We sell filament 3D printers under our own label to schools, small workshops and homes. Most go through one large retail chain, which reopens the price every year. Buyers want a desktop machine that melts 1.75 mm plastic filament and builds parts from it in layers. The works cost, without the control box, should stay under 110 dollars, and no bought part should tie us to a single supplier.

The control box is ours and stands beside the printer. It gives 12 V and 240 W, and has four stepper outputs of 2 A. It fuses the bed's heater at 15 A, the nozzle's at 5 A and the fans at 1 A, and shuts off a heater that doesn't warm its sensor. Its sockets take a 34-way plug (2.54 mm pitch, 3 A a contact) and a four-way plug (5.7 mm pitch, 23 A). Our spool arm goes on top of the printer with two M5 screws 32 mm apart, and weighs 12 N with a full spool.

The maker turns, mills, presses, welds and paints. Nearby firms mould, cast, forge, extrude, plate, cut gears, wind springs, and work wood and glass.

| Target | Value |
|---|---|
| Volume | 20,000 a year |
| Build space | 200 x 200 x 180 mm high |
| Heaviest print | 1 kg |
| Speed | 100 mm/s level, 5 mm/s lifting |
| Layers | 0.1 to 0.3 mm |
| Temperatures | nozzle 260 °C, bed 110 °C |
| Room on the desk, all travel included, without spool arm and cable tail | 450 wide, 480 deep, 420 high |
| Mass without control box | 9 kg at most |
| Use | prints of up to 20 hours, indoors, up to 80 % humidity |
| Service | owner changes nozzle, nozzle heater and fans with hand tools |

**Design reasoning**

**What has to move, and how hard**

I estimate 1.2 kg for the bed with its carriage, 0.6 kg for the head and 1.0 kg for the beam that carries it. With a full print the bed weighs 2.2 kg. At 3 m/s² it reaches 100 mm/s in under 2 mm and needs 2.2 x 3 = 7 N. Forces are small, so stiffness and price decide most sizes.

**Which axis carries what**

| Choice | Taken | Weighed against it | Why that loses |
|---|---|---|---|
| Axes | bed runs fore and aft, head across, beam lifts | box frame with a lifting bed, hung from its rear edge | 22 N at 110 mm puts 2.4 N m on the lift bushings, and the frame needs four sides |
| Frame | folded sheet steel | bolted aluminium profile | every joint needs a bracket and squaring by hand, against the price aim |
| Lift | a screw at each end of the beam | one screw | 0.04 mm of play in a 45 mm bushing becomes 0.3 mm at the far end, three thin layers |
| Feeder | on the head, gear 42 mm above the nozzle's tip | on the frame, with a guide tube | saves a 0.22 kg motor on the head, but pushes filament through a long, springy tube |

A moving bed costs depth: a 222 mm carriage plus 204.5 mm between its stops makes 427 mm, inside the 480.

**How far the rods sag**

The head hangs on two 8 mm rods with 289 mm free. Each takes 3 N and sags FL³/48EI = 0.04 mm. The head's weight lies about 35 mm ahead of them and tilts it (6 N x 35 / 45 = 5 N on each rod, fore and aft), which lowers the nozzle by another 0.09 mm at mid travel. Rods of 6 mm would triple the sum to 0.4 mm, more than a whole thick layer.

The bed's rods are 140 mm apart with 364 mm free. At mid travel each carries two loads of 5.5 N, 132 mm from the supports, and sags 0.24 mm. That includes the full print, whose weight arrives layer by layer. Rods of 6 mm would give 0.76 mm. So all six rods are 8 mm, in two lengths, and all ten held ends use the same holder.

**A portal that doesn't nod**

The bed's reversals shake the beam, for which I allow 10 N fore and aft at the top. Two flat uprights, 57 mm wide and 2 mm thick, would bend 7.5 mm over 330 mm. With their outer edges folded back into 49 mm side walls they bend under 0.01 mm, leaving out joints and twist. The top is folded forward 57 mm, which stiffens it and takes the spool arm.

The portal straddles a base of two channels and two end plates, 246 mm wide. A peg on each Z motor bracket squares it before its screws are tightened.

**Five motors of one type**

All are 42 mm steppers of 1 A, with 0.28 N m holding and about 0.19 N m running.

| Axis | Needs | Has |
|---|---|---|
| Bed | 7 N and friction | 0.19 N m / 6.37 mm = 30 N |
| Head | 1.8 N and friction | 30 N |
| Lift | 16 N | 2 x 0.19 x 2π / 0.008 x 0.55 = 160 N |
| Filament | to be tested | 0.19 N m / 5.1 mm = 37 N |

Bed and head run on 6 mm toothed belts, 40 mm a turn, so 100 mm/s is 150 rev/min. A spring clip keeps about 25 N in each belt, more than the moves need. The two lift motors share one 2 A output. Their screws have 8 mm lead and turn at only 37.5 rev/min at 5 mm/s, but they don't lock by friction alone. The motors' own bearings take the thrust, about 9 N each, which their data sheet has yet to confirm.

**Two heaters within their fuses**

The bed heater is one aluminium-core plate, 220 mm square and 3 mm thick: 120 W, 10 A. At 110 °C its corners move out by 148 mm x 23e-6 x 88 K = 0.3 mm, so its four screws stand in slots that point to the carriage's middle. A 10 mm post inside each spring stops the bed after 4 mm, before the spring is solid.

The nozzle's cartridge takes 40 W, 3.3 A. Only a necked stainless tube joins the hot block to the cooled one. Its 2 mm bore is bare: a PTFE liner would reach the nozzle, age quickly there and give off harmful fumes above 260 °C. With so small a bore a neck of 5.4 mm would leak 21 W, so it is turned down to 4 mm and leaks about 10 W with 200 K across it.

**Pieces, materials, processes**

| Pieces | Material | Process, and what it asks |
|---|---|---|
| Portal, channels, brackets, X ends | steel DC01, mostly 1.5 and 2 mm | stamped, bent, powder coated; bend radius mostly one thickness, M3 threads in drawn collars 2.8 or 3.3 mm long; the X ends are also welded |
| X carriage | steel S235, 2 mm | the same |
| Y carriage | DC01, 2 mm | stamped flat, zinc plated |
| Rods | hardened shaft steel | sawn, chamfered |
| Rod holders | aluminium A380 | die-cast with 1° draft, bore reamed |
| Bearing blocks, heat sink | aluminium 6063 | sawn from extrusions |
| Heater and cooling blocks | aluminium 6061 | sawn bar, drilled; the cooling block is also milled |
| Heat tube, drive gear | stainless 303 | turned; tube's bore reamed, gear hobbed |
| Nozzle | brass | turned from hexagon bar |
| Bearing holders | PBT-GF30 | moulded; nylon would swell off the bushings in damp air |
| Feeder body, lever, fan duct | PA6-GF30 | moulded |
| Drag chains | PA6 | moulded, snapped together |
| Print sheet | polycarbonate film | die cut |

At 20,000 a year stamping and moulding tools are worth having. Motors, bushings, lead screws, belts, pulleys, fans, switches and bed heater are bought in common sizes, so each has several sources.

**Leads that flex for 20 hours**

A loose loom would bend at the same spot on each stroke. The head's 14 leads run through two drag chains instead, 22 links up and 23 across, whose joints stop at 45°. Whether neighbouring links catch on their stops anywhere along the lift is still to be tested. The nozzle's heater and sensor, both fans and the head's switch have plugs on a shelf at the head. The bed's lead is tied to the cool carriage, so its plug takes no pull.

**Building it, and opening it again**

1. Join channels, Z motors, end plates, bed rods and bearing blocks; add carriage, belt and bed.
2. Lower the portal over the base, push it back onto the pegs and screw it down.
3. Build the beam on the bench and set it in from behind. Add lift rods, screws and top brackets.
4. Only now lock the head's rods at the idler end, since the lift rods have set the beam's width.
5. Close the chains, fit the harness, level the bed.

The nozzle unscrews from below, while a spanner holds the heater block so that the neck isn't twisted. The cartridge is held by one set screw, which is tightened again hot.

**Check against the brief**

| Target | Verdict |
|---|---|
| 20,000 a year | processes chosen for it |
| Build space | met: travels of 200, 200 and 180 mm; two corners of the printed area lie right on the print sheet's cut edge, so its corners must be clipped by 16 mm, not 18, and at the far end the feeder's motor has 2 mm left to the idler end |
| 1 kg print | met with the print centred: the bed's rods sag 0.24 mm, the carriage's corners 0.05 mm more; right over one rod it makes that rod sag 0.35 mm, and what this does to the layers is to be tested |
| Speeds | met on force; to be tested for print quality |
| Layers | to be tested; a full motor step lifts 0.04 mm, and the nozzle sinks 0.13 mm at mid travel, about 0.1 mm more than at its ends, which leaves no gap for a first layer of 0.1 mm: the control box must make up for the sag, or the rods must be thicker |
| Nozzle 260 °C | to be tested, also for jams: softened filament sticks to a bare steel bore more readily than to PTFE |
| Bed 110 °C | to be tested: losses of about 0.048 m² x 2 x 11 W/m²K x 88 K = 94 W leave little of 120 W |
| Room | met in width, about 403 of 450, and height, 373 of 420 over the screw heads; depth is 430 of 480 with the lift chain's bend at its rearmost and the harness behind it left out as cable tail, but the bed's lead swings back with the bed and makes it about 540: missed, unless the lead is rerouted or the buyer counts it as cable tail, which is still to be asked |
| Mass | met: about 5 kg of frame, motors and leads and 2.8 kg of bed, head and beam make about 8 kg of 9 |
| 20-hour prints, humidity | to be tested |
| Service | met for nozzle, heater and fans; the heat sink fan's two screws also hold the feeder's motor, which comes loose with it |
| Plugs, fuses, spool arm | met for plugs (34 ways at 2.54 mm, four at 5.7 mm), fuses (10 of 15 A, 3.3 of 5 A, 0.2 of 1 A) and supply (heaters and fans leave 78 of 240 W for the motors); the arm has its two holes 32 mm apart, but the stress in the 2 mm top depends on its reach and has to be worked out |
| No single supplier | met for motors, bushings, belts and fans; to be confirmed for the plugs |
| 110 dollars | not costed: parts, work and tools must be priced before release; served by the sheet frame, one motor type, one rod holder and one channel for both sides |

Weak spots I accept, but for the sinking beam and the missing thermal fuses:
- Changing the X motor means taking the beam out of the portal.
- With power off, only the motors' detent and friction hold the beam, and a hot nozzle can sink onto a hand. The need for a lift that locks is missed. It takes screws of 2 mm lead, at 150 rev/min for 5 mm/s, whose thread climbs 2 / (π x 7) = 0.09 and locks only while its friction stays above that. Still to be worked out are this friction with grease and shaking, and a lower motor current, as at 1 A each the motors would pinch with about 320 N. The owner must then be told to free a caught hand by turning the screws, as the beam would no longer yield to a push.
- The machine has no thermal cut-out of its own and relies on the control box. If the box's switch sticks on, a heater can start a fire, so each needs a thermal fuse in its supply lead. This need is missed. Ratings and places have to be worked out: few such fuses stand 260 °C, and a bed that is stuck on settles near 22 + 88 x 120 / 94 = 134 °C, not far above its working 110 °C. The model below has neither these fuses nor the new lift screws yet, and can't be released without both.
- The fan duct clears the heads of the bed's screws by 1.1 mm, so the bed must be levelled before the head crosses it.

design.py (build123d, millimetres) builds the pieces and their assembly, and ends with product, the parts list, where each made piece names the folder of its shop programs. Its other words: bodies: what moves as one, the first standing still; joins: how the copies of a body hold; joints: a tree, each at 0 in the pose drawn; stops: copies that meet at the end of a range; loops: pins that close a linkage; couples: gears, screws, belts and cables; springs: their two ends; cables: drawn only; order: each copy with the way it comes from, and how far; show: about six seconds of the product at work; bends: pressed aside as the other moves; carries: the load of its use; yearly: how many are made in a year; spec: the ratings, loads, sizes and flows of such a product; drives: what moves each axis; tools: tool points with their payload; unit: two parts of one bought reducer or screw. Part 1 of 4:

FILE: design.py
"""+x is the printer's front, -y its left side (X motor, Z switch). The origin lies on the floor midway between the Z rods.
Pieces of the frame are built about that origin, those of the beam, head and bed about the origin of their own link."""
import math

from build123d import *


THICK, THIN = 2, 1.5  # sheet; the inside bend radius is one thickness
M2_CLEAR, M3_CLEAR, M4_CLEAR = 2.4, 3.4, 4.5
COLLAR_H = {3: 1.3, 4: 1.5}  # a tapped hole in sheet is drawn out so far, by thread
LEAD_IN, THREAD_LEAD, SLIP, SPRING_PLAY = 0.4, 0.7, 0.05, 0.4  # chamfers; play of a part that a set screw holds, and of a spring in its seat
ROD_D, ROD_CHAMFER, SHORT_ROD, LONG_ROD = 8, 0.5, 320, 380
BUSH_D, BUSH_L, BUSH_BORE, PILLOW_SEAT = 15, 24, 8.04, 14.94  # LM8UU: it slips into an H7 seat in aluminium; the seat in plastic yields, and closes its race by 0.003
CLIP_GROOVE, CLIP_GROOVE_W, CLIP_T = 15.7, 1.1, 1  # DIN 472 circlip for a bore of 15
TIE_W, TIE_T, TIE_EDGE = 2.5, 0.9, 5.5  # cable ties; the hole for one lies so far from the sheet's edge
HOLDER_L, HOLDER_W, HOLDER_H, HOLDER_BORE, HOLDER_PITCH = 22, 14, 8, 8.05, 15

# Motors, NEMA 17
MOTOR_W, MOTOR_L, MOTOR_PITCH, PILOT_D, PILOT_H, PILOT_HOLE = 42.3, 34, 31, 22, 2, 23
CAP_FRONT, CAP_REAR, SHAFT_D, SHAFT_L, SHAFT_FLAT = 8, 9.5, 5, 20, 2
SOCKET_Z, SOCKET_OUT = -29.5, 27
# GT2 belts, 20-tooth pulleys
BELT_W, BELT_PITCH, BELT_ROOT, BELT_BACK, BELT_TIP, BELT_OFF = 6, 2, 6.12, 6.75, 5.37, 12.3
PULLEY_TEETH, PULLEY_SET, STANDOFF_D, STANDOFF_SEAT, STANDOFF_L, IDLER_W = 20, 5.6, 4.2, 4.17, 6, 8.6
POST_PITCH, POST_OFF, TIE_AT, TAIL_L = 12.6, 2.4, 14, 28
SLEEVE_D, IDLER_SLEEVE_L, POST_SLEEVE_L = 8, BELT_OFF - IDLER_W / 2 - THIN, 9.3  # clamped on the sheet, they take the bending off the screws
IDLER_RING, NOSE_BORE, NOSE_L, SLEEVE_SEAT, SLEEVE_SEAT_L = 4.3, 3.1, 1, 4.3, 4.8  # an idler's sleeve bears on the inner ring of its 683 bearing only
TENSIONER_AT, TENSIONER_SPAN, TENSIONER_D, TENSIONER_WIRE, TENSIONER_COILS = 26, 17, 7, 1, 5
# Lever switches
SWITCH_L, SWITCH_W, SWITCH_PITCH, SWITCH_TOP, SWITCH_REACH, SWITCH_PRESS = 20, 6.4, 9.5, 7.3, 12.5, 3.2  # a switch trips, and its axis is at home, with the lever's tip pressed so far

# Base
BASE_X, BASE_Y, BASE_LOW, BASE_TOP, CHANNEL_W, CHANNEL_R = 21, 123, 3, 40, 29, 6
REAR_X, FRONT_X = BASE_X - LONG_ROD / 2, BASE_X + LONG_ROD / 2
PLATE_TOP, PLATE_STEP = 53, 89
CORNER_HOLES = [(y, z) for y in (99, 112) for z in (17, 31)]
SIDE_HOLES, SIDE_TAPS = [(26, 15), (0, 28)], [(49, 15), (21, 25)]  # from the middle of a channel, and height
SWITCH_HOLES_X, SWITCH_HOLES_Y = -143, (99, 108)
FOOT_X, FOOT_Y = 170, 107
Y_ROD_Y, Y_ROD_Z = 70, 44
Y_MOTOR_X, Y_IDLER_X, Y_FACE, Y_BELT_Z = -139, 192, 5, 23
Y_BELT_Y = Y_FACE - BELT_OFF
Y_BRACKET_HOLES = [(10, 38), (23, 25)]
Y_SWITCH_Y, Y_SWITCH_Z = -84, 28
LEAD_HOLE, LEAD_HOLE_D, BUNDLE_D, RELIEF_THROAT = (-16, 15), 16, 6.2, 5.8  # the leads of the base pass the rear plate here, squeezed in a strain relief

# Bed
BED_X, BED_W, BED_PITCH, BED_T, FILM_T, FILM_CLIP = 61, 220, 209, 3, 0.25, 18
BLOCK_L, BLOCK_W, BLOCK_H, BLOCK_X, BLOCK_HOLES, BLOCK_THREAD = 30, 34, 22, (-40, 60), (18, 24), 9  # SC8UU sizes
CARRIAGE_Z = Y_ROD_Z + BLOCK_H / 2
BED_SPRING_D, BED_SPRING_WIRE, BED_SPRING_L, BED_SPRING_FREE = 7.5, 1, 14, 20
BED_Z = CARRIAGE_Z + THICK + BED_SPRING_L
PRINT_Z = BED_Z + BED_T + FILM_T
BED_POST_D, BED_POST_L = 5, 10  # inside each spring: it locks the screw to the bed, and ends the bed's way down before the spring is solid
BED_SLOT = 4.4  # the corner screws stand in slots that point to the carriage's middle: the bed stays centred and grows freely as it heats
PAD_X, PAD_L, PAD_H, BED_PADS = -100, 6, 2.4, (38, 22, 28.5, 31.5)  # soldered ends of the heater's and the thermistor's leads, at the unheated rear edge
ANCHOR_Y, ANCHOR_HOLES = Y_BELT_Y + 14.7, [(-8, 20), (8, 20)]
BED_SOCKET_X, BED_SOCKET_L, BED_SOCKET_W, BED_SOCKET_H = -58, 24, 14, 5.6  # tied to the carriage, its front half over a window
BED_LEAD_D, LEAD_TIE_X, SOCKET_TIE_X = 7.6, -90, -65

# Portal
FACE_X, SIDE_Y, SIDE_X, PORTAL_LOW, PORTAL_TOP, TOP_X, LIP = 31, 200, -16, 1, 370, 88, 20
WINDOW_Y, WINDOW_Z, WINDOW_R = 143, 333, 5
SPOOL_HOLES, TIE_SLOTS = [(47, 146), (79, 146)], [(6, 97), (6, 265)]
Z_ROD_Y, SCREW_Y, Z_FACE, Z_BRACKET_Y = 181, 158, 48, 196
TOP_HOLES = [(y, z) for y in (157, 189) for z in (324, 353)]
FOOT_HOLES = [(y, z) for y in (151, 189) for z in (12, 36)]
HEEL_X, HEEL_Y, HEEL_TOP, HEEL_HOLES = 78, BASE_Y + 0.3, 34, [(BASE_X + u, z) for u, z in SIDE_TAPS]  # the heels slip over the coated base and are screwed to it
PEG, PEG_D, PEG_H = (168.5, 24), 4, 1.2  # a half-shear on each Z motor bracket sets the portal square
BRANCH_D, BRANCH_TIE = 10, (SIDE_X - 3.6, SIDE_Y - 5.8, 28)  # the head's branch of the harness is tied to the upright's edge
Z_SWITCH_SLOTS, Z_SWITCH_X, Z_SWITCH_T = [(14, 84), (23.5, 84)], -4, 4
LEAD, SCREW_ROOT, SCREW_L, SCREW_Z = 8, 5.8, 295, 69  # Tr8 x 8 (P2)
COUPLING_D, COUPLING_L, COUPLING_Z, COUPLING_SETS = 14, 25, 56, (6, 19)

# Beam; its origin lies midway between the X rods
BEAM_Z, X_ROD_X, X_ROD_Z = 182.5, -9, 22.5
END_REAR, END_FRONT, END_IN, END_OUT, END_LOW, END_TOP = -23, 17, 143, 192, -33.5, 36.5
PULLEY_Y, X_BELT_X = (END_IN + END_OUT) / 2, END_REAR + BELT_OFF
NUT_D, NUT_FLANGE, NUT_BODY, NUT_L, NUT_CIRCLE = 22, 8, 10.2, 15, 16
FLANGE_D, FLANGE_W, FLANGE_T, FLANGE_PITCH, LONG_BUSH = 32, 21, 5, 24, 45  # LMH8LUU
ANCHOR_SCREWS, ANCHOR_KNEE, ANCHOR_TURN = [(158, 19), (184, 24)], 174, 12  # the X chain leaves its anchor turned out by so many degrees
COVER_H, COVER_LEG, COVER_GAP, COVER_SCREWS = 68, 15, 0.8, [(-9, -22), (-9, 22)]  # the gap at a cover's free edge takes the powder coat and the bends' scatter
COVER_Z = END_LOW + COVER_H / 2

# Head; its origin lies on the beam's line, in the middle of the bearing holders
HEAD_Y, PLATE_X, SHELF_Z, SHELF_FRONT, SHELF_Y, TAB_Z, TAB_X = -78, 4, -40, 55, (-15, 27), -18.5, 75
PILLOW_L, PILLOW_D, PILLOW_H, PILLOW_T, PILLOW_HOLES = 30, 20, 32, 4, (18, 24)
E_X, E_Z, E_FACE = 31.5, SHELF_Z + 21.2, 1
COOLER_L, COOLER_W, COOLER_H, COOLER_SCREWS = 42, 16, 13, [(43, -3), (43, -11)]
NOZZLE_X, NOZZLE_Y, NOZZLE_Z = E_X - 6, E_FACE - COOLER_W / 2, -60.5  # the filament comes down between the chain's end and the portal
TUBE_D, TUBE_NECK, TUBE_L, TUBE_THREAD, TUBE_COLD, TUBE_MOUTH, FILAMENT_BORE = 7, 4, 23, 5.5, 14.5, 4, 2
NOZZLE_L, NOZZLE_AF, NOZZLE_CONE, NOZZLE_HEX, NOZZLE_RELIEF, NOZZLE_NECK, NOZZLE_TIP, NOZZLE_FOOT, ORIFICE, ORIFICE_L = 10.5, 9, 2, 2.5, 1.5, 5.4, 1, 5.8, 0.4, 0.6
HOT_X, HOT_W, HOT_H, HOT_Z, CARTRIDGE_X, CARTRIDGE_D, SENSOR_X, SENSOR_DEEP = (NOZZLE_X - 9, NOZZLE_X + 13), 20, 11, -55.5, NOZZLE_X + 8, 6, NOZZLE_X - 6.2, 4
SINK_W, SINK_H, SINK_BASE, FIN_T, FIN_PITCH, SINK_HOLE = 40, 9, 3, 1.3, 3.8, 7
SINK_Y, SINK_Z, SPACER_D, SPACER_L = E_FACE - COOLER_W, SHELF_Z + 20.7, 6, 7
GEAR_MODULE, GEAR_TEETH, GEAR_L, GEAR_OFF, GEAR_SET = 0.3, 34, 11, 4, 8.5
GEAR_D = GEAR_MODULE * (GEAR_TEETH + 2)
PINCH_X = -(GEAR_D / 2 + 5.02)  # the 623 bearing rests on the gear while no filament is loaded
PINCH_HOLE, LEVER_TIP = 3.2, 25
FEEDER_T, LEVER_OFF, LEVER_W, LEVER_WEB, LEVER_ARM, LEVER_OPEN, PIVOT_D, PIVOT_L = 2, 4, 9, 2.5, 4, 8, 6, 13.3
FEED_SPRING_X, FEED_SPRING_Z, FEED_SPRING_D, FEED_SPRING_WIRE, FEED_SPRING_L, FEED_SPRING_FREE = 12.5, -1.5, 6, 0.9, 19, 22
LEVER_HAUNCH, POCKET_DEEP, ARCH_D = [(-11, 10), (8, 15.5)], 2.5, 3.6  # the lever's arm is a truss, and the spring's seat stands on arches
LEVER_POCKETS = [[(-9.5, 18.4), (-4, 18.4), (-9.5, 13)], [(-8, 12.2), (-2, 18.2), (3.5, 15.5)], [(1, 18.4), (8, 18.4), (5.5, 16.2)]]
DUCT_W, DUCT_SLOPE, DUCT_DROP, DUCT_KNEE, DUCT_FOOT, DUCT_SCREWS, FAN_T, PART_FAN_PITCH = 32, 70, 21, 78, 18, [(65, -9), (65, 5)], 10, 24
DUCT_T, DUCT_WALL, DUCT_BOSS, DUCT_BOSS_L, DUCT_PILOT = 2, 1.2, 6.4, 7, 2.3
DUCT_ROWS = [(0, 27, -13.5, 13.5, 13), (33, 21.5, -9.1, -3.8, 2), (41, 20, -7, -4, 1.2)]  # the air's way: depth behind the fan, width, floor, roof and corner radius
LUG_Y, LUG_Z, HOT_LEAD_D = -25, -29, 3.7  # the hot end's leads are tied to a lug of the carriage
RACK_X, RACK_Y, RACK_Z, RACK_TIE_Y, CONNECTOR_L, CONNECTOR_W, CONNECTOR_H = 11, 17, 5, 20.5, 22, 4, 7  # the head's plugs lie on a shelf of the chain bracket
RACK = ("switch", "thermistor", "cartridge", "sink fan", "part fan")
X_SWITCH_Z, BRACKET_X = 16, 12

# Drag chains
LINK, CHAIN_H, CHAIN_W, CHEEK, CHEEK_GAP, BAR, PIN_D, PIN_GRIP, PIN_PLAY = 14.5, 10, 15, 1.2, 0.2, 1.2, 4, 0.8, 0.2
LINK_CAMBER, LINK_SWING, STOP_R, STOP_ANGLE = 1, 45, 3.3, 30  # a joint bends one way only, between these angles; its play takes up the camber under load
END_SCREWS, END_L, END_FLOOR, END_ROOF, END_TIE, LOOM_D = (15, 23.5), 27, 1.5, (4.2, 11.2), 8.4, 6.6
X_CHAIN_Z, Z_CHAIN_Y = 38.5, 188  # the X chain lies level, without its sag
ANCHOR_TAB = Plane((END_REAR - THIN, ANCHOR_KNEE, X_CHAIN_Z), x_dir=Vector(0, -1, 0).rotate(Axis.Z, -ANCHOR_TURN), z_dir=Vector(-1, 0, 0).rotate(Axis.Z, -ANCHOR_TURN))
ANCHOR_REACH = END_L + 3  # from the knee of that tab to the chain's first pin
X_CHAIN_START, X_CHAIN_END = tuple(ANCHOR_TAB.from_local_coords((ANCHOR_REACH, 0, CHAIN_H / 2)))[:2], (BRACKET_X + THIN + CHAIN_H / 2, -14)
Z_CHAIN_START, Z_CHAIN_END = (-32, Z_FACE + THICK + CHAIN_H / 2), (-54, 7)  # its upper end is screwed to the idler end
X_HEADINGS = [-101, -100, -99, -98, -97, -96, -95, -94, -93, -92, -91, -90, -89, -88, -86, -81, -71, -55, -34, -9, 18]
Z_HEADINGS = [179, 178, 176, 173, 170, 165, 159, 151, 141, 128, 112, 95, 77, 60, 45, 33, 23, 18, 14, 10]
X_ROLL = {0: (23, 7.5), 40: (18.9, 4.2), 80: (17.4, 4), 120: (16.1, 3.9), 160: (14.6, 3.8), 200: (13.3, 3.7)}  # by distance from home: middle and half length of the chain's bend, in links
Z_ROLL = {0: (11.8, 3.9), 88: (12, 11.8), 180: (10.6, 11, 18.4)}  # at the top the Z chain bends most at its ends, by the third number

X_TRAVEL, Y_TRAVEL, Z_TRAVEL, FIRST_LAYER = 200, 200, 180, 0.3
X_HOME, Y_HOME, Z_HOME = -16, NOZZLE_X - Y_TRAVEL / 2 - BED_X, PRINT_Z - BEAM_Z - NOZZLE_Z  # at X's home the nozzle passes inside the heads of the bed's screws
X_SWITCH_Y = -END_IN - X_HOME - HEAD_Y + SWITCH_REACH - SWITCH_PRESS
Y_SWITCH_X = BED_X + Y_HOME + BLOCK_X[0] - BLOCK_L / 2 - SWITCH_REACH + SWITCH_PRESS
Y_ENDS = [Y_HOME - (SWITCH_REACH - SWITCH_PRESS - SWITCH_TOP), FRONT_X - HOLDER_H - BLOCK_L / 2 - BLOCK_X[1] - BED_X]  # the hard stops, beyond both ends of the travel
Z_SWITCH_Z = BEAM_Z + END_LOW + Z_HOME - SWITCH_REACH + SWITCH_PRESS

X, Y, Z = Vector(1, 0, 0), Vector(0, 1, 0), Vector(0, 0, 1)
SIDES, HANDS, CUT = (-1, 1), (("left", -1), ("right", 1)), Mode.SUBTRACT
UP, DOWN = (Align.CENTER, Align.CENTER, Align.MIN), (Align.CENTER, Align.CENTER, Align.MAX)


# ---------------------------------------------------------------- sketches and features

def polar(r, degrees, about=(0, 0)):
    return about[0] + r * math.cos(math.radians(degrees)), about[1] + r * math.sin(math.radians(degrees))


def grid(a, b, about=(0, 0)):
    return [(about[0] + i * a / 2, about[1] + j * b / 2) for i in SIDES for j in SIDES]


def pair(a, about=(0, 0)):
    return [(about[0] + i * a / 2, about[1]) for i in SIDES]


def both_sides(half):
    """An outline or a pattern, and its mirror image in the first coordinate."""
    return [*half, *((-p[0], *p[1:]) for p in reversed(half))]


def both_ends(half):
    """The same, mirrored in the second coordinate."""
    return [*half, *((p[0], -p[1], *p[2:]) for p in reversed(half))]


def outline(corners):
    """A sketch through corners (u, v) or (u, v, radius)."""
    with BuildSketch() as sketch:
        Polygon(*[c[:2] for c in corners], align=None)
        for c in corners:
            if len(c) > 2 and c[2]:
                fillet(sketch.vertices().sort_by_distance((*c[:2], 0))[0], c[2])
    return sketch.sketch


def rect(u0, u1, v0, v1, r=0):
    return outline([(u0, v0, r), (u1, v0, r), (u1, v1, r), (u0, v1, r)])


def circles(centres, d):
    with BuildSketch() as sketch:
        with Locations(*centres):
            Circle(d / 2)
    return sketch.sketch


def slots(centres, length, width, angle=0):
    with BuildSketch() as sketch:
        with Locations(*centres):
            SlotOverall(length, width, rotation=angle)
    return sketch.sketch


def strip(line, t, radii=None):
    """The section of a bent sheet: t thick to the left of the line, with inside radii at its corners."""
    points = [Vector(*p) for p in line]
    ways = [(b - a).normalized() for a, b in zip(points, points[1:])]
    near, far = [], []
    for k, p in enumerate(points):
        before, after = ways[max(k - 1, 0)], ways[min(k, len(ways) - 1)]
        q = p + Z.cross(before + after) * (t / (1 + before.dot(after)))
        turn = before.cross(after).Z
        r = (radii[k - 1] if radii else t) if abs(turn) > 1e-9 else None
        near.append((p.X, p.Y, r and r + t * (turn > 0)))
        far.append((q.X, q.Y, r and r + t * (turn < 0)))
    return outline(near + far[::-1])


def along_x(sketch, start, end, mode=Mode.ADD, taper=0):
    """Extrudes a sketch in (y, z)."""
    return extrude(Plane.YZ.offset(start) * sketch, abs(end - start), dir=X * math.copysign(1, end - start), taper=taper, mode=mode)


def along_y(sketch, start, end, mode=Mode.ADD, taper=0):
    """Extrudes a sketch in (x, z)."""
    return extrude(Plane.XZ.offset(-start) * sketch, abs(end - start), dir=Y * math.copysign(1, end - start), taper=taper, mode=mode)


def along_z(sketch, start, end, mode=Mode.ADD, taper=0):
    """Extrudes a sketch in (x, y)."""
    return extrude(Plane.XY.offset(start) * sketch, abs(end - start), dir=Z * math.copysign(1, end - start), taper=taper, mode=mode)


def turned(profile, mode=Mode.ADD):
    """Revolves corners (r, z) about z."""
    return revolve(Plane.XZ * outline(profile), Axis.Z, mode=mode)


def bore(at, way, d, depth, point=False):
    """A hole from a point along a direction; point: it ends in a drill's cone."""
    tip = depth + point * d / 2 / math.tan(math.radians(59))
    section = Plane(at, z_dir=way).location * Plane.XZ.location * outline([(0, 0), (d / 2, 0), (d / 2, depth), (0, tip)])
    return revolve(section, Axis(at, way), mode=CUT)


def tapped(along, centres, start, end, d=3):
    """Tapped holes through a sheet from start to end, each in a collar that stands beyond end."""
    rim = end + math.copysign(COLLAR_H[d], end - start)
    along(circles(centres, d + abs(end - start)), end, rim)
    along(circles(centres, d), start, rim, CUT)


def blank_corners(part, t, r):
    """The sharp corners of a sheet piece's outline that have room for a radius r."""
    corners = {}
    for face in part.faces().filter_by(GeomType.PLANE):
        rim = face.outer_wire().order_edges()
        for k, edge in enumerate(rim):
            if abs(edge.length - t) < 1e-4 and min(rim[k - 1].length, rim[(k + 1) % len(rim)].length) > 2 * r + 0.2:
                corners.setdefault(tuple(round(v, 2) for v in edge.center()), []).append(face.normal_at())
    sharp = {at for at, normals in corners.items() if len(normals) == 2 and normals[0].dot(normals[1]) < 0.99}
    return [edge for edge in part.edges() if tuple(round(v, 2) for v in edge.center()) in sharp]


def other_hand(part):
    return mirror(part, Plane.XZ)


# ---------------------------------------------------------------- base

def make_base_channel():
    """The right-hand channel about its middle; turned round, it is the left-hand one."""
    half, inner, tab = LONG_ROD / 2, BASE_Y - CHANNEL_W, BASE_Y - 2 * THIN
    root = (BASE_LOW + 2 * THIN + 3, BASE_TOP - THIN - CHANNEL_R - 1)
    with BuildPart() as channel:
        along_x(strip([(inner, BASE_LOW), (BASE_Y, BASE_LOW), (BASE_Y, BASE_TOP), (inner, BASE_TOP)], THIN, (THIN, CHANNEL_R)), 4 - half, half - 4)
        for end in SIDES:
            line = [(end * (half - 4), BASE_Y), (end * half, BASE_Y), (end * half, tab - 1)]
            along_z(strip(line[::-end], THIN), *root)
            along_x(outline([(tab - 1, root[0]), (tab - 1, root[1]), (tab - 3, root[1] + 5), (inner, root[1] + 5), (inner, root[0])]), end * half, end * (half - THIN))
        fillet(blank_corners(channel.part, THIN, 2.5), 2.5)
        for end in SIDES:
            tapped(along_x, CORNER_HOLES, end * half, end * (half - THIN))
        along_y(circles(sorted(set(both_sides(SIDE_HOLES))), M4_CLEAR), BASE_Y - THIN, BASE_Y, CUT)
        tapped(along_y, both_sides(SIDE_TAPS), BASE_Y, BASE_Y - THIN, 4)
        along_z(circles(both_sides([(BASE_X - SWITCH_HOLES_X, y) for y in SWITCH_HOLES_Y]), M3_CLEAR), BASE_TOP - THIN, BASE_TOP, CUT)
    return channel.part


def make_end_plate():
    ear = BASE_TOP + 0.5
    with BuildPart() as plate:
        along_x(outline(both_sides([(BASE_Y, BASE_LOW - 1, 3), (BASE_Y, ear - 8, 3), (BASE_Y - 8, ear, 3), (PLATE_STEP, ear, 1), (PLATE_STEP, PLATE_TOP, 1)])), 0, THICK)
        along_x(circles(both_sides(CORNER_HOLES + pair(HOLDER_PITCH, (Y_ROD_Y, Y_ROD_Z))) + Y_BRACKET_HOLES, M3_CLEAR), 0, THICK, CUT)
        along_x(circles([(57, 31)], 4) + circles([LEAD_HOLE], LEAD_HOLE_D), 0, THICK, CUT)
    return plate.part


def make_rod(length):
    with BuildPart() as rod:
        Cylinder(ROD_D / 2, length, align=UP)
        chamfer(rod.edges().filter_by(GeomType.CIRCLE), ROD_CHAMFER)
    return rod.part


def make_long_rod():
    return make_rod(LONG_ROD)


def make_short_rod():
    return make_rod(SHORT_ROD)


HOLDER_SECTION = both_sides(both_ends([(4, HOLDER_W / 2, 1.5), (HOLDER_L / 2, 3, 2)])[::-1])


def make_rod_holder():
    with BuildPart() as holder:
        along_z(outline(HOLDER_SECTION), 0, HOLDER_H, taper=1)
        with Locations((0, 0, HOLDER_H)):
            CounterSinkHole(HOLDER_BORE / 2, HOLDER_BORE / 2 + LEAD_IN, counter_sink_angle=90)
        along_z(circles(pair(HOLDER_PITCH), 3), 0, HOLDER_H, CUT)
        bore((0, HOLDER_W / 2, HOLDER_H / 2), -Y, 3, HOLDER_W / 2)
    return holder.part


def make_y_motor_bracket():
    low, top, axis = Y_BELT_Z - 21, Y_BELT_Z + 22, (Y_MOTOR_X - REAR_X, Y_BELT_Z)
    with BuildPart() as bracket:
        along_z(strip([(0, 30), (0, Y_FACE - THICK), (axis[0] + 22, Y_FACE - THICK)], THICK), low, top)
        fillet(blank_corners(bracket.part, THICK, 3), 3)
        along_y(circles([axis], PILOT_HOLE) + circles(grid(MOTOR_PITCH, MOTOR_PITCH, axis), M3_CLEAR), Y_FACE - THICK, Y_FACE, CUT)
        along_x(circles(Y_BRACKET_HOLES, M3_CLEAR), 0, THICK, CUT)
    return bracket.part


def make_y_idler_bracket():
    axis, face = (Y_IDLER_X - FRONT_X, Y_BELT_Z), Y_FACE - THIN
    with BuildPart() as bracket:
        along_z(strip([(axis[0] - 9, face), (0, face), (0, 30)], THICK), Y_BELT_Z - 9, Y_BELT_Z + 22)
        fillet(blank_corners(bracket.part, THICK, 3), 3)
        along_y(circles([axis], STANDOFF_SEAT), face, face + THICK, CUT)
        along_x(circles(Y_BRACKET_HOLES, M3_CLEAR), -THICK, 0, CUT)
    return bracket.part


def make_y_switch_bracket():
    top = BASE_TOP - THIN
    with BuildPart() as bracket:
        along_x(strip([(Y_SWITCH_Y, Y_SWITCH_Z - 11), (Y_SWITCH_Y, top), (-SWITCH_HOLES_Y[1] - 7, top)], THICK), SWITCH_HOLES_X - 7, Y_SWITCH_X + 5)
        fillet(blank_corners(bracket.part, THICK, 2), 2)
        tapped(along_z, [(SWITCH_HOLES_X, -y) for y in SWITCH_HOLES_Y], top, top - THICK)
        along_y(circles([(Y_SWITCH_X, Y_SWITCH_Z + s * SWITCH_PITCH / 2) for s in SIDES], 2), Y_SWITCH_Y - THICK, Y_SWITCH_Y, CUT)
    return bracket.part


# ---------------------------------------------------------------- bed

BLOCK_SECTION = both_sides([(9, -BLOCK_H / 2, 0.5), (11, -7, 0.5), (BLOCK_W / 2, -7, 0.5), (BLOCK_W / 2, BLOCK_H / 2, 0.5)])
BLOCK_SPOTS, BED_SCREWS = [(x, s * Y_ROD_Y) for x in BLOCK_X for s in SIDES], grid(BED_PITCH, BED_PITCH)


def make_bearing_block():
    with BuildPart() as block:
        along_x(outline(BLOCK_SECTION), -BLOCK_L / 2, BLOCK_L / 2)
        with Locations(Plane.YZ.offset(BLOCK_L / 2)):
            CounterSinkHole(BUSH_D / 2, BUSH_D / 2 + LEAD_IN, counter_sink_angle=90)
        for s in SIDES:
            along_x(circles([(0, 0)], CLIP_GROOVE), s * BUSH_L / 2, s * (BUSH_L / 2 + CLIP_GROOVE_W), CUT)
        with Locations(*[(x, y, BLOCK_H / 2) for x, y in grid(*BLOCK_HOLES)]):
            CounterBoreHole(3.3 / 2, 4 / 2, BLOCK_THREAD)
    return block.part


def make_y_carriage():
    edge, waist = BED_W / 2 + 1, 96
    quarter = [(waist, 68, 3), (edge, 83, 3), (edge, edge, 5), (87, edge, 3), (72, waist, 3)]
    with BuildPart() as carriage:
        along_z(outline(both_sides([(x, -y, r) for x, y, r in reversed(quarter)] + quarter)), 0, THICK)
        along_z(rect(-56, -18, -42, 42, 8) + rect(18, 56, -42, 42, 8), 0, THICK, CUT)  # windows
        along_z(circles([hole for spot in BLOCK_SPOTS for hole in grid(*BLOCK_HOLES, spot)], M4_CLEAR), 0, THICK, CUT)
        ties = both_ends([(LEAD_TIE_X, (BED_LEAD_D + TIE_T) / 2), (SOCKET_TIE_X, (BED_SOCKET_W + TIE_T) / 2)])
        along_z(circles(ANCHOR_HOLES + ties, M3_CLEAR), 0, THICK, CUT)
        for x, y in BED_SCREWS:
            along_z(slots([(x, y)], BED_SLOT, M3_CLEAR, math.degrees(math.atan2(y, x))), 0, THICK, CUT)
    return carriage.part


def make_belt_anchor():
    post_z = Y_BELT_Z + POST_OFF
    with BuildPart() as anchor:
        along_x(strip([(27, CARRIAGE_Z), (ANCHOR_Y, CARRIAGE_Z), (ANCHOR_Y, post_z - 7)], THICK), -15, 15)
        fillet(blank_corners(anchor.part, THICK, 3), 3)
        tapped(along_z, ANCHOR_HOLES, CARRIAGE_Z, CARRIAGE_Z - THICK)
        tapped(along_y, pair(POST_PITCH, (0, post_z)), ANCHOR_Y, ANCHOR_Y + THICK)
    return anchor.part


def clipped_square(width, clip):
    h = width / 2
    return both_sides([(h - clip, -h), (h, clip - h), (h, h - clip), (h - clip, h)])


def make_bed_heater():
    """One aluminium-core board: the track is etched on the plate's own underside, so nothing bows it."""
    with BuildPart() as board:
        along_z(rect(-BED_W / 2, BED_W / 2, -BED_W / 2, BED_W / 2, 4), 0, BED_T)
        along_z(circles(BED_SCREWS, 3.2), 0, BED_T, CUT)
        for y in BED_PADS:
            along_z(rect(PAD_X - PAD_L, PAD_X, y - PAD_H / 2, y + PAD_H / 2), 0, -PAD_H)
    return board.part


def make_print_sheet():
    with BuildPart() as film:
        along_z(outline([(*c, 1) for c in clipped_square(BED_W - 1, FILM_CLIP)]), 0, FILM_T)
    return film.part


def make_tube(d, inside, length):
    with BuildPart() as tube:
        Cylinder(d / 2, length, align=UP)
        Hole(inside / 2)
    return tube.part


def make_idler_sleeve():
    """It stands over the standoff; its nose is as wide as the bearing's inner ring."""
    with BuildPart() as sleeve:
        turned([(0, 0), (SLEEVE_D / 2, 0), (SLEEVE_D / 2, IDLER_SLEEVE_L - NOSE_L), (IDLER_RING / 2, IDLER_SLEEVE_L), (0, IDLER_SLEEVE_L)])
        Hole(NOSE_BORE / 2)
        bore((0, 0, 0), Z, SLEEVE_SEAT, SLEEVE_SEAT_L)
    return sleeve.part


def make_post_sleeve():
    return make_tube(SLEEVE_D, M3_CLEAR, POST_SLEEVE_L)


def make_bed_spring():
    return make_tube(BED_SPRING_D, BED_SPRING_D - 2 * BED_SPRING_WIRE, BED_SPRING_L)


# ---------------------------------------------------------------- portal

def make_portal():
    front, flat_y, flat_z = FACE_X + THICK, SIDE_Y - 2 * THICK, PORTAL_TOP - 2 * THICK
    relief_y, relief_z, heel = flat_y - THICK, flat_z - THICK, HEEL_Y + 2 * THICK + 1
    with BuildPart() as portal:
        along_x(outline(both_sides([(WINDOW_Y, WINDOW_Z, WINDOW_R), (WINDOW_Y, HEEL_TOP, WINDOW_R), (heel, HEEL_TOP), (heel, PORTAL_LOW), (flat_y, PORTAL_LOW), (flat_y, relief_z), (relief_y, relief_z, 1), (relief_y, flat_z)])), FACE_X, front)
        for s in SIDES:
            along_z(strip([(front, s * (flat_y - 1)), (front, s * SIDE_Y), (SIDE_X, s * SIDE_Y)][::s], THICK), PORTAL_LOW, relief_z)
            along_z(strip([(FACE_X, s * heel), (FACE_X, s * HEEL_Y), (HEEL_X, s * HEEL_Y)][::s], THICK), PORTAL_LOW, HEEL_TOP)
        along_y(strip([(TOP_X, PORTAL_TOP - LIP), (TOP_X, PORTAL_TOP), (FACE_X, PORTAL_TOP), (FACE_X, flat_z - 1)], THICK), -relief_y, relief_y)
        fillet(blank_corners(portal.part, THICK, 3), 3)
        tapped(along_x, both_sides(TOP_HOLES), FACE_X, front)
        along_x(circles(both_sides(FOOT_HOLES), M3_CLEAR) + slots(both_sides([PEG]), PEG_D + 2, PEG_D + 0.3), FACE_X, front, CUT)
        along_y(circles(HEEL_HOLES, M4_CLEAR), -heel, heel, CUT)
        along_z(circles(SPOOL_HOLES, 6), PORTAL_TOP - THICK, PORTAL_TOP, CUT)
        along_y(slots(TIE_SLOTS, 14, 4, 90) + circles([(SIDE_X + TIE_EDGE, BRANCH_TIE[2])], M3_CLEAR), SIDE_Y - THICK, SIDE_Y, CUT)
        along_y(slots(Z_SWITCH_SLOTS, 8, M3_CLEAR, 90), -SIDE_Y, THICK - SIDE_Y, CUT)
    return portal.part


def make_z_foot(chain):
    """The right-hand Z motor bracket: its inner leg stands against the base, its front leg against the portal."""
    top, low, rear, bend = Z_FACE + THICK, BASE_LOW + 2, -21, FACE_X - 3 * THICK
    leg = BASE_Y + THICK
    with BuildPart() as foot:
        along_z(outline([(rear, leg + THICK), (bend, leg + THICK), (bend, WINDOW_Y, 1), (bend + 1.5, WINDOW_Y), (bend + 1.5, Z_BRACKET_Y), (rear, Z_BRACKET_Y)]), Z_FACE, top)
        along_x(strip([(leg + THICK + 1, top), (BASE_Y, top), (BASE_Y, top - 6)], THICK), rear, bend)
        along_y(outline([(rear, top - 6), (-38, 22, 3), (-38, low), (bend + 3, low), (bend + 3, top - 10, 2), (bend, top - 6)]), BASE_Y, leg)
        along_y(strip([(FACE_X, low), (FACE_X, top), (bend + 1.5, top)], THICK), WINDOW_Y, Z_BRACKET_Y)
        fillet(blank_corners(foot.part, THICK, 4), 4)
        along_z(circles([(0, SCREW_Y)], PILOT_HOLE) + circles(grid(MOTOR_PITCH, MOTOR_PITCH, (0, SCREW_Y)), M3_CLEAR) + circles([(0, Z_ROD_Y)], ROD_D + 0.2), Z_FACE, top, CUT)
        tapped(along_x, FOOT_HOLES, FACE_X, FACE_X - THICK)
        along_x(circles([PEG], PEG_D), FACE_X, FACE_X + PEG_H)
        along_x(circles([PEG], PEG_D), FACE_X - THICK, FACE_X - THICK + PEG_H, CUT)
        along_y(circles([(BASE_X - u, z) for u, z in SIDE_TAPS[:1]], M4_CLEAR), BASE_Y, leg, CUT)
        tapped(along_y, [(BASE_X - u, z) for u, z in SIDE_HOLES], BASE_Y, leg, 4)
        if chain:
            tapped(along_z, [(Z_CHAIN_START[0] + u, Z_CHAIN_Y) for u in END_SCREWS], top, Z_FACE)
    return foot.part


def make_right_z_foot():
    return make_z_foot(True)


def make_left_z_foot():
    return other_hand(make_z_foot(False))


def make_right_z_top():
    top, rear, inner, bend, edge = PORTAL_TOP, -24, 145, FACE_X - 3 * THICK, SIDE_Y - THICK - 0.3
    leg = (inner + 5, edge - 3 * THICK)
    with BuildPart() as bracket:
        along_z(outline([(rear, inner, 8), (bend - 6, inner, 6), (bend, leg[0], 2), (bend + 1.5, leg[0]), (bend + 1.5, leg[1]), (bend - 2, leg[1], 1), (bend - 2, leg[1] + 1.5), (rear, leg[1] + 1.5)]), top - THICK, top)
        along_y(strip([(FACE_X, top - 9), (FACE_X, top), (bend + 1.5, top)], THICK), *leg)
        along_x(outline([(leg[0], top - 9), (leg[0], 310, 4), (leg[1] + 3, 310, 4), (leg[1] + 3, top - 12, 2), (leg[1], top - 9)]), FACE_X - THICK, FACE_X)
        along_x(strip([(edge, top - 11), (edge, top), (leg[1] + 1.5, top)], THICK), rear, bend - 2)
        fillet(blank_corners(bracket.part, THICK, 2), 2)
        along_z(circles(pair(HOLDER_PITCH, (0, Z_ROD_Y)), M3_CLEAR), top - THICK, top, CUT)
        along_x(circles(TOP_HOLES, M3_CLEAR), FACE_X - THICK, FACE_X, CUT)
    return bracket.part


def make_left_z_top():
    return other_hand(make_right_z_top())


def make_z_switch_plate():
    low, rear, front = Z_SWITCH_SLOTS[0][1] - 5, Z_SWITCH_X - 10, Z_SWITCH_SLOTS[1][0] + 4.5
    with BuildPart() as plate:
        along_y(rect(rear, front, low, Z_SWITCH_Z + 5, 2), 0, Z_SWITCH_T)
        along_y(circles(Z_SWITCH_SLOTS, 3) + circles(pair(SWITCH_PITCH, (Z_SWITCH_X, Z_SWITCH_Z)), 2), 0, Z_SWITCH_T, CUT)
    return plate.part


COUPLING_STEP, COUPLING_BORES = SCREW_Z - COUPLING_Z, (SHAFT_D + SLIP, ROD_D + SLIP)


def make_coupling():
    small, large = (d / 2 for d in COUPLING_BORES)
    with BuildPart() as coupling:
        turned([(small, 0), (COUPLING_D / 2, 0), (COUPLING_D / 2, COUPLING_L), (large, COUPLING_L), (large, COUPLING_STEP), (small, COUPLING_STEP)])
        rims = coupling.edges().filter_by(GeomType.CIRCLE).group_by(Axis.Z)
        chamfer(rims[0] + rims[-1], LEAD_IN)
        for z in COUPLING_SETS:
            bore((COUPLING_D / 2, 0, z), -X, 3, COUPLING_D / 2)
    return coupling.part


# ---------------------------------------------------------------- beam

NUT_SCREWS = [polar(NUT_CIRCLE / 2, a, (0, SCREW_Y)) for a in (-45, 45)]
X_RODS = [(X_ROD_X, s * X_ROD_Z) for s in SIDES]
X_HOLDER_SCREWS = [(x, z + s * HOLDER_PITCH / 2) for x, z in X_RODS for s in SIDES]


def make_x_end(motor):
    """A box folded from its rear wall, on the right-hand side; the top closes over the side walls and is welded to them. Its front is open until the cover goes on."""
    flat, wall_top, neck = END_REAR + 2 * THIN + 1, END_TOP - THIN - 0.2, END_TOP - 3 * THIN
    with BuildPart() as end:
        along_z(strip([(flat, END_OUT), (END_REAR, END_OUT), (END_REAR, END_IN), (flat, END_IN)], THIN), END_LOW, neck)
        for y in (END_IN, END_OUT - THIN):
            along_y(outline([(flat, END_LOW), (END_FRONT, END_LOW, 1), (END_FRONT, wall_top, 1), (flat + 1.5, wall_top), (flat, neck)]), y, y + THIN)
        along_y(strip([(flat, END_TOP), (END_REAR, END_TOP), (END_REAR, neck)], THIN), END_IN + 3 * THIN, END_OUT - 3 * THIN)
        along_z(outline([(flat, END_IN + 3 * THIN), (flat + 2, END_IN), (END_FRONT, END_IN, 1), (END_FRONT, END_OUT, 1), (flat + 2, END_OUT), (flat, END_OUT - 3 * THIN)]), END_TOP - THIN, END_TOP)
        top = circles([(0, SCREW_Y)], NUT_BODY + 0.3) + circles(NUT_SCREWS, 3.2) + circles([(0, Z_ROD_Y)], BUSH_D + 0.2)
        along_z(top, END_TOP - THIN, END_TOP, CUT)
        tapped(along_z, pair(FLANGE_PITCH, (0, Z_ROD_Y)), END_TOP, END_TOP - THIN)
        along_y(circles(X_RODS, ROD_D + 0.4) + circles(X_HOLDER_SCREWS, M3_CLEAR) + rect(X_BELT_X - 5.5, X_BELT_X + 5.5, -9, 9, 1.5), END_IN, END_IN + THIN, CUT)
        along_y(circles([(END_FRONT + x, COVER_Z + z) for x, z in COVER_SCREWS], M3_CLEAR), END_OUT - THIN, END_OUT, CUT)
        keys = circles([(END_IN + THIN + HOLDER_H / 2, z) for _, z in X_RODS], M3_CLEAR)  # the rods' set screws are reached from behind, at any height of the beam
        if motor:
            rear = circles([(PULLEY_Y, 0)], PILOT_HOLE) + circles(grid(MOTOR_PITCH, MOTOR_PITCH, (PULLEY_Y, 0)), M3_CLEAR)
        else:
            rear = circles([(PULLEY_Y, 0)], STANDOFF_SEAT)
            tapped(along_x, ANCHOR_SCREWS, END_REAR, END_REAR + THIN)
        along_x(rear + keys, END_REAR, END_REAR + THIN, CUT)
    return end.part


def make_idler_end():
    return make_x_end(False)


def make_motor_end():
    return other_hand(make_x_end(True))


def make_end_cover():
    """The front wall of an X end, about its outer edge; its leg is screwed inside the outer wall."""
    wide = END_OUT - END_IN - 2 * THIN - COVER_GAP
    with BuildPart() as cover:
        along_z(strip([(0, -wide), (0, 0), (-COVER_LEG, 0)], THIN), -COVER_H / 2, COVER_H / 2)
        fillet(blank_corners(cover.part, THIN, 1), 1)
        tapped(along_y, COVER_SCREWS, 0, -THIN)
    return cover.part


def make_chain_anchor():  # holds the ends of both chains on the idler end
    shelf, y0, y1 = Z_CHAIN_END[1] - CHAIN_H / 2, Z_CHAIN_Y - CHAIN_W / 2, Z_CHAIN_Y + CHAIN_W / 2
    low, top, post, toe = X_CHAIN_Z - CHAIN_W / 2, X_CHAIN_Z + CHAIN_W / 2, ANCHOR_KNEE + 2, ANCHOR_SCREWS[0][0] - 5
    holes = [(ANCHOR_REACH - u, 0) for u in END_SCREWS]
    with BuildPart() as anchor:
        along_x(outline([(y0, shelf + 10), (toe, shelf + 10), (toe, low - 4), (post, low - 4), (post, top), (post + 6, top), (y1, 24), (y1, shelf + 10)]), END_REAR - THIN, END_REAR)
        along_y(strip([(Z_CHAIN_END[0] + 10, shelf - THIN), (END_REAR, shelf - THIN), (END_REAR, shelf + 10)], THIN), y0, y1)
        along_z(strip([(END_REAR - THIN, post), (END_REAR - THIN, ANCHOR_KNEE), tuple(ANCHOR_TAB.from_local_coords((holes[0][0] + 5, 0)))[:2]], THIN), low, top)
        fillet(blank_corners(anchor.part, THIN, 1.5), 1.5)
        along_x(circles(ANCHOR_SCREWS, M3_CLEAR), END_REAR - THIN, END_REAR, CUT)
        extrude(ANCHOR_TAB.offset(-THIN) * circles(holes, 3 + THIN), -COLLAR_H[3])
        extrude(ANCHOR_TAB * circles(holes, 3), -THIN - COLLAR_H[3], mode=CUT)
        tapped(along_z, [(Z_CHAIN_END[0] + u, Z_CHAIN_Y) for u in END_SCREWS], shelf, shelf - THIN)
    return anchor.part


# ---------------------------------------------------------------- head

PILLOW_FACE, PILLOW_GROOVE = PLATE_X - X_ROD_X, 2.8
PILLOW_SCREWS = [hole for _, z in X_RODS for hole in grid(*PILLOW_HOLES, (0, z))]
BRACKET_SCREWS = pair(PILLOW_HOLES[0], (0, X_ROD_Z - PILLOW_HOLES[1] / 2))
X_SWITCH_SCREWS = [(X_SWITCH_Y, X_SWITCH_Z + s * SWITCH_PITCH / 2) for s in SIDES]
LONG_SCREWS = pair(MOTOR_PITCH, (E_X, E_Z - MOTOR_PITCH / 2))


def make_bearing_holder():
    """The bore lies along y; the flange bears on the carriage."""
    face = PILLOW_FACE
    with BuildPart() as holder:
        section = circles([(0, 0)], PILLOW_D) + outline([(3, -6), (face - PILLOW_T, -6), (face - PILLOW_T, -PILLOW_H / 2), (face + 1, -PILLOW_H / 2), (face + 1, PILLOW_H / 2), (face - PILLOW_T, PILLOW_H / 2), (face - PILLOW_T, 6), (3, 6)])
        for s in SIDES:
            along_y(section, 0, s * PILLOW_L / 2, taper=0.6)
        along_z(rect(face, face + 2, -PILLOW_L, PILLOW_L), -PILLOW_H, PILLOW_H, CUT)
        along_y(outline([(face, -5), (face - PILLOW_GROOVE, -4), (face - PILLOW_GROOVE, 4), (face, 5)]), -PILLOW_L / 2, PILLOW_L / 2, CUT)
        with Locations(Plane.XZ.offset(PILLOW_L / 2), Plane.ZX.offset(PILLOW_L / 2)):
            CounterSinkHole(PILLOW_SEAT / 2, PILLOW_SEAT / 2 + LEAD_IN, counter_sink_angle=90)
        along_x(circles(grid(*PILLOW_HOLES), 4), face, face - PILLOW_T, CUT)
    return holder.part


def make_x_carriage():
    front, half, top, knee, arm = PLATE_X + THICK, PILLOW_L / 2, X_ROD_Z + PILLOW_H / 2, SHELF_Z + 4, X_SWITCH_Y - 4
    with BuildPart() as carriage:
        along_y(strip([(PLATE_X, knee), (PLATE_X, SHELF_Z - THICK), (SHELF_FRONT + THICK, SHELF_Z - THICK), (SHELF_FRONT + THICK, TAB_Z - THICK), (TAB_X, TAB_Z - THICK)], THICK), *SHELF_Y)
        along_x(outline([(-half, knee), (SHELF_Y[1], knee), (SHELF_Y[1], -4), (half, 4), (half, top), (-half, top), (-half, X_SWITCH_Z + 9), (arm, X_SWITCH_Z + 9), (arm, X_SWITCH_Z - 9), (-half, X_SWITCH_Z - 9),
                         (-half, LUG_Z + 5), (LUG_Y, LUG_Z + 5), (LUG_Y, LUG_Z - 5), (-half, LUG_Z - 5)]), PLATE_X, front)
        fillet(blank_corners(carriage.part, THICK, 2.5), 2.5)
        along_x(circles([*PILLOW_SCREWS, (LUG_Y + TIE_EDGE, LUG_Z)], M3_CLEAR) + circles(X_SWITCH_SCREWS, 2), PLATE_X, front, CUT)
        tapped(along_x, pair(POST_PITCH, (0, -POST_OFF)), PLATE_X, front)
        along_z(slots([(NOZZLE_X, NOZZLE_Y - 10)], TUBE_D + 23, TUBE_D + 3, 90) + circles(COOLER_SCREWS, M3_CLEAR), SHELF_Z - THICK, SHELF_Z, CUT)  # the hot end slides in
        tapped(along_z, DUCT_SCREWS, TAB_Z, TAB_Z - THICK)
        along_x(circles(pair(PILLOW_HOLES[0], (0, -X_ROD_Z - PILLOW_HOLES[1] / 2)), M4_CLEAR), SHELF_FRONT, SHELF_FRONT + THICK, CUT)  # for the key
    return carriage.part


HEAD_CHAIN_SCREWS = [(X_CHAIN_END[1] + u, X_CHAIN_Z) for u in END_SCREWS]


def make_chain_bracket():
    jog, top, half, root, shelf = X_CHAIN_Z - 11, X_CHAIN_Z + 9, PILLOW_L / 2, RACK_X - 1, RACK_Z - THIN
    near, far, front = RACK_Y - CONNECTOR_L / 2, RACK_Y + CONNECTOR_L / 2, RACK_X + len(RACK) * CONNECTOR_W
    with BuildPart() as bracket:
        along_y(strip([(BRACKET_X, top), (BRACKET_X, jog), (PLATE_X + THICK, jog), (PLATE_X + THICK, shelf), (root, shelf)], THIN), -half, half)
        along_z(outline([(root, -half), (RACK_X + 2, -half), (RACK_X + 2, near), (front, near), (front, far), (RACK_X, far), (RACK_X, half), (root, half)]), shelf, RACK_Z)
        along_x(rect(-PILLOW_L, X_CHAIN_END[1] + 6, jog + 2.5, top + 5, 1), BRACKET_X, BRACKET_X + THIN, CUT)
        fillet(blank_corners(bracket.part, THIN, 1.5), 1.5)
        along_x(circles(BRACKET_SCREWS + HEAD_CHAIN_SCREWS, M3_CLEAR), PLATE_X, BRACKET_X + THIN, CUT)
    return bracket.part


DUCT_FAN_AT = polar(DUCT_DROP, -DUCT_SLOPE, (DUCT_KNEE, TAB_Z + DUCT_T))

DUCT_FACE = Plane((DUCT_FAN_AT[0], NOZZLE_Y, DUCT_FAN_AT[1]), x_dir=Y, z_dir=(math.sin(math.radians(DUCT_SLOPE)), 0, math.cos(math.radians(DUCT_SLOPE))))
DUCT_HOLES = [DUCT_FACE.to_local_coords(Vector(x, y, TAB_Z + DUCT_T)) for x, y in DUCT_SCREWS]
DUCT_DOWN, FAN_HOLES = Vector(0, *polar(1, -90 - DUCT_SLOPE)), grid(PART_FAN_PITCH, PART_FAN_PITCH)


def funnel(wall=0, mode=Mode.ADD):
    """The duct's way for the air, or with wall its outside."""
    rows = [Plane.XY.offset(-depth) * rect(-wide / 2 - wall, wide / 2 + wall, floor - wall, roof + wall, r + wall) for depth, wide, floor, roof, r in DUCT_ROWS]
    return loft(rows, ruled=True, mode=mode)


def make_fan_duct():
    """About the fan's face. The funnel passes under the carriage and ends in a slot that blows under the heater block, 13 degrees down, at the nozzle's tip."""
    half = DUCT_W / 2
    with BuildPart() as duct:
        along_x(strip([polar(DUCT_FOOT, -DUCT_SLOPE, (DUCT_DROP, 0)), (DUCT_DROP, 0), (-half, 0)], DUCT_T), -half, half)
        along_z(rect(-half, half, -half, DUCT_DROP + DUCT_FOOT, 4), 0, -DUCT_FOOT - DUCT_T, Mode.INTERSECT, taper=1)
        funnel(DUCT_WALL)
        for at in FAN_HOLES:
            along_z(circles([at], DUCT_BOSS), 0, -DUCT_BOSS_L, taper=1)
        funnel(mode=CUT)
        along_z(circles(FAN_HOLES, DUCT_PILOT), 0, -DUCT_BOSS_L, CUT)
        for at in DUCT_HOLES:
            bore(at, DUCT_DOWN, M3_CLEAR, DUCT_T)
    return duct.part


COOLER_SET_Z, COOLER_RELIEF = SHELF_Z + 6, PILOT_H + 0.3


def make_cooling_block():
    with BuildPart() as block:
        along_z(rect(E_X - COOLER_L / 2, E_X + COOLER_L / 2, SINK_Y, E_FACE), SHELF_Z, SHELF_Z + COOLER_H)
        along_y(circles([(E_X, E_Z)], PILOT_HOLE), E_FACE, E_FACE - COOLER_RELIEF, CUT)
        along_y(circles(LONG_SCREWS, M3_CLEAR), SINK_Y, E_FACE, CUT)
        along_z(circles([(NOZZLE_X, NOZZLE_Y)], TUBE_D + SLIP) + circles(COOLER_SCREWS, 3), SHELF_Z, SHELF_Z + COOLER_H, CUT)
        bore((NOZZLE_X, SINK_Y, COOLER_SET_Z), Y, 3, COOLER_W / 2)
    return block.part


def make_heat_tube():
    """From its lower end: M7 thread, neck, and the cold end that the cooling block grips."""
    r, neck, cold = TUBE_D / 2, TUBE_NECK / 2, TUBE_L - TUBE_COLD
    with BuildPart() as tube:
        turned([(0, 0), (r - THREAD_LEAD, 0), (r, THREAD_LEAD), (r, TUBE_THREAD), (neck, TUBE_THREAD), (neck, cold), (r, cold), (r, TUBE_L - LEAD_IN), (r - LEAD_IN, TUBE_L), (0, TUBE_L)])
        with Locations((0, 0, TUBE_L)):
            CounterSinkHole(FILAMENT_BORE / 2, TUBE_MOUTH / 2, counter_sink_angle=90)
    return tube.part


def make_nozzle():
    """From its tip; the thread is M7."""
    r, shoulder = TUBE_D / 2, NOZZLE_CONE + NOZZLE_HEX
    with BuildPart() as nozzle:
        turned([(0, 0), (NOZZLE_TIP / 2, 0), (NOZZLE_FOOT / 2, NOZZLE_CONE), (NOZZLE_NECK / 2, shoulder), (NOZZLE_NECK / 2, shoulder + NOZZLE_RELIEF), (r, shoulder + NOZZLE_RELIEF),
                (r, NOZZLE_L - THREAD_LEAD), (r - THREAD_LEAD, NOZZLE_L), (0, NOZZLE_L)])
        with BuildSketch(Plane.XY.offset(NOZZLE_CONE)):
            RegularPolygon(NOZZLE_AF / 2, 6, major_radius=False)
        extrude(amount=NOZZLE_HEX)
        bore((0, 0, NOZZLE_L), -Z, FILAMENT_BORE, NOZZLE_L - ORIFICE_L - 0.6, point=True)
        Hole(ORIFICE / 2)
    return nozzle.part


HOT_MID = HOT_Z + HOT_H / 2
CARTRIDGE_Z = HOT_MID + 1  # this leaves its set screw 3.5 of thread


def make_heater_block():
    y0, y1 = NOZZLE_Y - HOT_W / 2, NOZZLE_Y + HOT_W / 2
    with BuildPart() as block:
        along_z(rect(*HOT_X, y0, y1), HOT_Z, HOT_Z + HOT_H)
        along_z(circles([(NOZZLE_X, NOZZLE_Y)], TUBE_D), HOT_Z, HOT_Z + HOT_H, CUT)
        along_y(circles([(CARTRIDGE_X, CARTRIDGE_Z)], CARTRIDGE_D + SLIP) + circles([(SENSOR_X, HOT_MID)], 3), y0, y1, CUT)
        bore((CARTRIDGE_X, NOZZLE_Y, HOT_Z), Z, 3, HOT_H / 2)
    return block.part


def sink_section():
    """In (y, z); the lowest gap takes the spacers."""
    low = -SINK_W / 2
    fins = [low, *(SINK_W / 2 - FIN_T - k * FIN_PITCH for k in range(8, -1, -1))]
    corners = [corner for z in fins for corner in ((-SINK_BASE, z, 0.4), (-SINK_H, z, 0.4), (-SINK_H, z + FIN_T, 0.4), (-SINK_BASE, z + FIN_T, 0.4))]
    return outline([(0, low, 0.4), *corners[1:-1], (0, -low, 0.4)])


SINK_SCREWS, SINK_SHAFT = [(x - E_X, z - SINK_Z) for x, z in LONG_SCREWS], (0, E_Z - SINK_Z)


def make_heat_sink():
    """Its base lies on y = 0 and its fins point to -y."""
    with BuildPart() as sink:
        along_x(sink_section(), -SINK_W / 2, SINK_W / 2)
        along_y(circles(SINK_SCREWS, M3_CLEAR) + circles([SINK_SHAFT], SINK_HOLE), 0, -SINK_H, CUT)
    return sink.part


def make_fan_spacer():
    return make_tube(SPACER_D, M3_CLEAR, SPACER_L)


def make_drive_gear():
    pitch, step = GEAR_MODULE * GEAR_TEETH / 2, 360 / GEAR_TEETH
    flank = [(pitch - 1.25 * GEAR_MODULE, 0.31), (pitch, 0.25), (GEAR_D / 2, 0.11)]
    tooth = [(r, -a) for r, a in flank] + flank[::-1]
    with BuildPart() as gear:
        along_z(outline([polar(r, (k + a) * step) for k in range(GEAR_TEETH) for r, a in tooth]), 0, GEAR_L)
        Hole(COUPLING_BORES[0] / 2)
        bore((GEAR_D / 2, 0, GEAR_SET), -X, 3, GEAR_D / 2)
    return gear.part


PIVOT, FEEDER_SCREW = pair(MOTOR_PITCH, (0, MOTOR_PITCH / 2))
LEVER_MID = -LEVER_OFF - LEVER_W / 2


def make_feeder_body():
    """About the motor's axis, with its back on the motor's face at y = 0."""
    half, low, deep = COOLER_L / 2, SHELF_Z + COOLER_H - E_Z + 0.2, -LEVER_OFF - LEVER_W
    stop = PIVOT[1] - (half - PIVOT[0]) * math.tan(math.radians(LEVER_OPEN))
    with BuildPart() as body:
        along_y(outline([(-half, low, 1), (half, low, 1), (half, half, 4), (-half, half, 4)]) - circles([(0, 0)], PILOT_HOLE), 0, -FEEDER_T)
        seat = [(FEED_SPRING_X - 5, low), (half - 1, low), (half, low + 1), (half, stop), (half - 2.5, stop), (half - 2.5, FEED_SPRING_Z + 2), (FEED_SPRING_X - 5, FEED_SPRING_Z + 2)]
        along_y(outline(seat), -FEEDER_T, deep - 0.5, taper=0.5)
        hollows = circles(pair(ARCH_D + 2, (FEED_SPRING_X + 1.5, low)), ARCH_D) + slots([(FEED_SPRING_X + 1.5, FEED_SPRING_Z - 2.5)], 10, 2)
        along_y(hollows, deep - 0.5, -FEEDER_T, CUT, taper=0.5)
        bore((FEED_SPRING_X, LEVER_MID, FEED_SPRING_Z + 2), -Z, FEED_SPRING_D + SPRING_PLAY, 2)
        along_y(circles([PIVOT], PIVOT_D + 3), -FEEDER_T, 0.2 - LEVER_OFF)
        along_y(circles([PIVOT], PIVOT_D + 0.1), 0.2 - LEVER_OFF, -PIVOT_L, taper=0.55)
        along_y(circles([PIVOT, FEEDER_SCREW], 3.2), 0, -PIVOT_L, CUT, taper=-0.55)
    return body.part
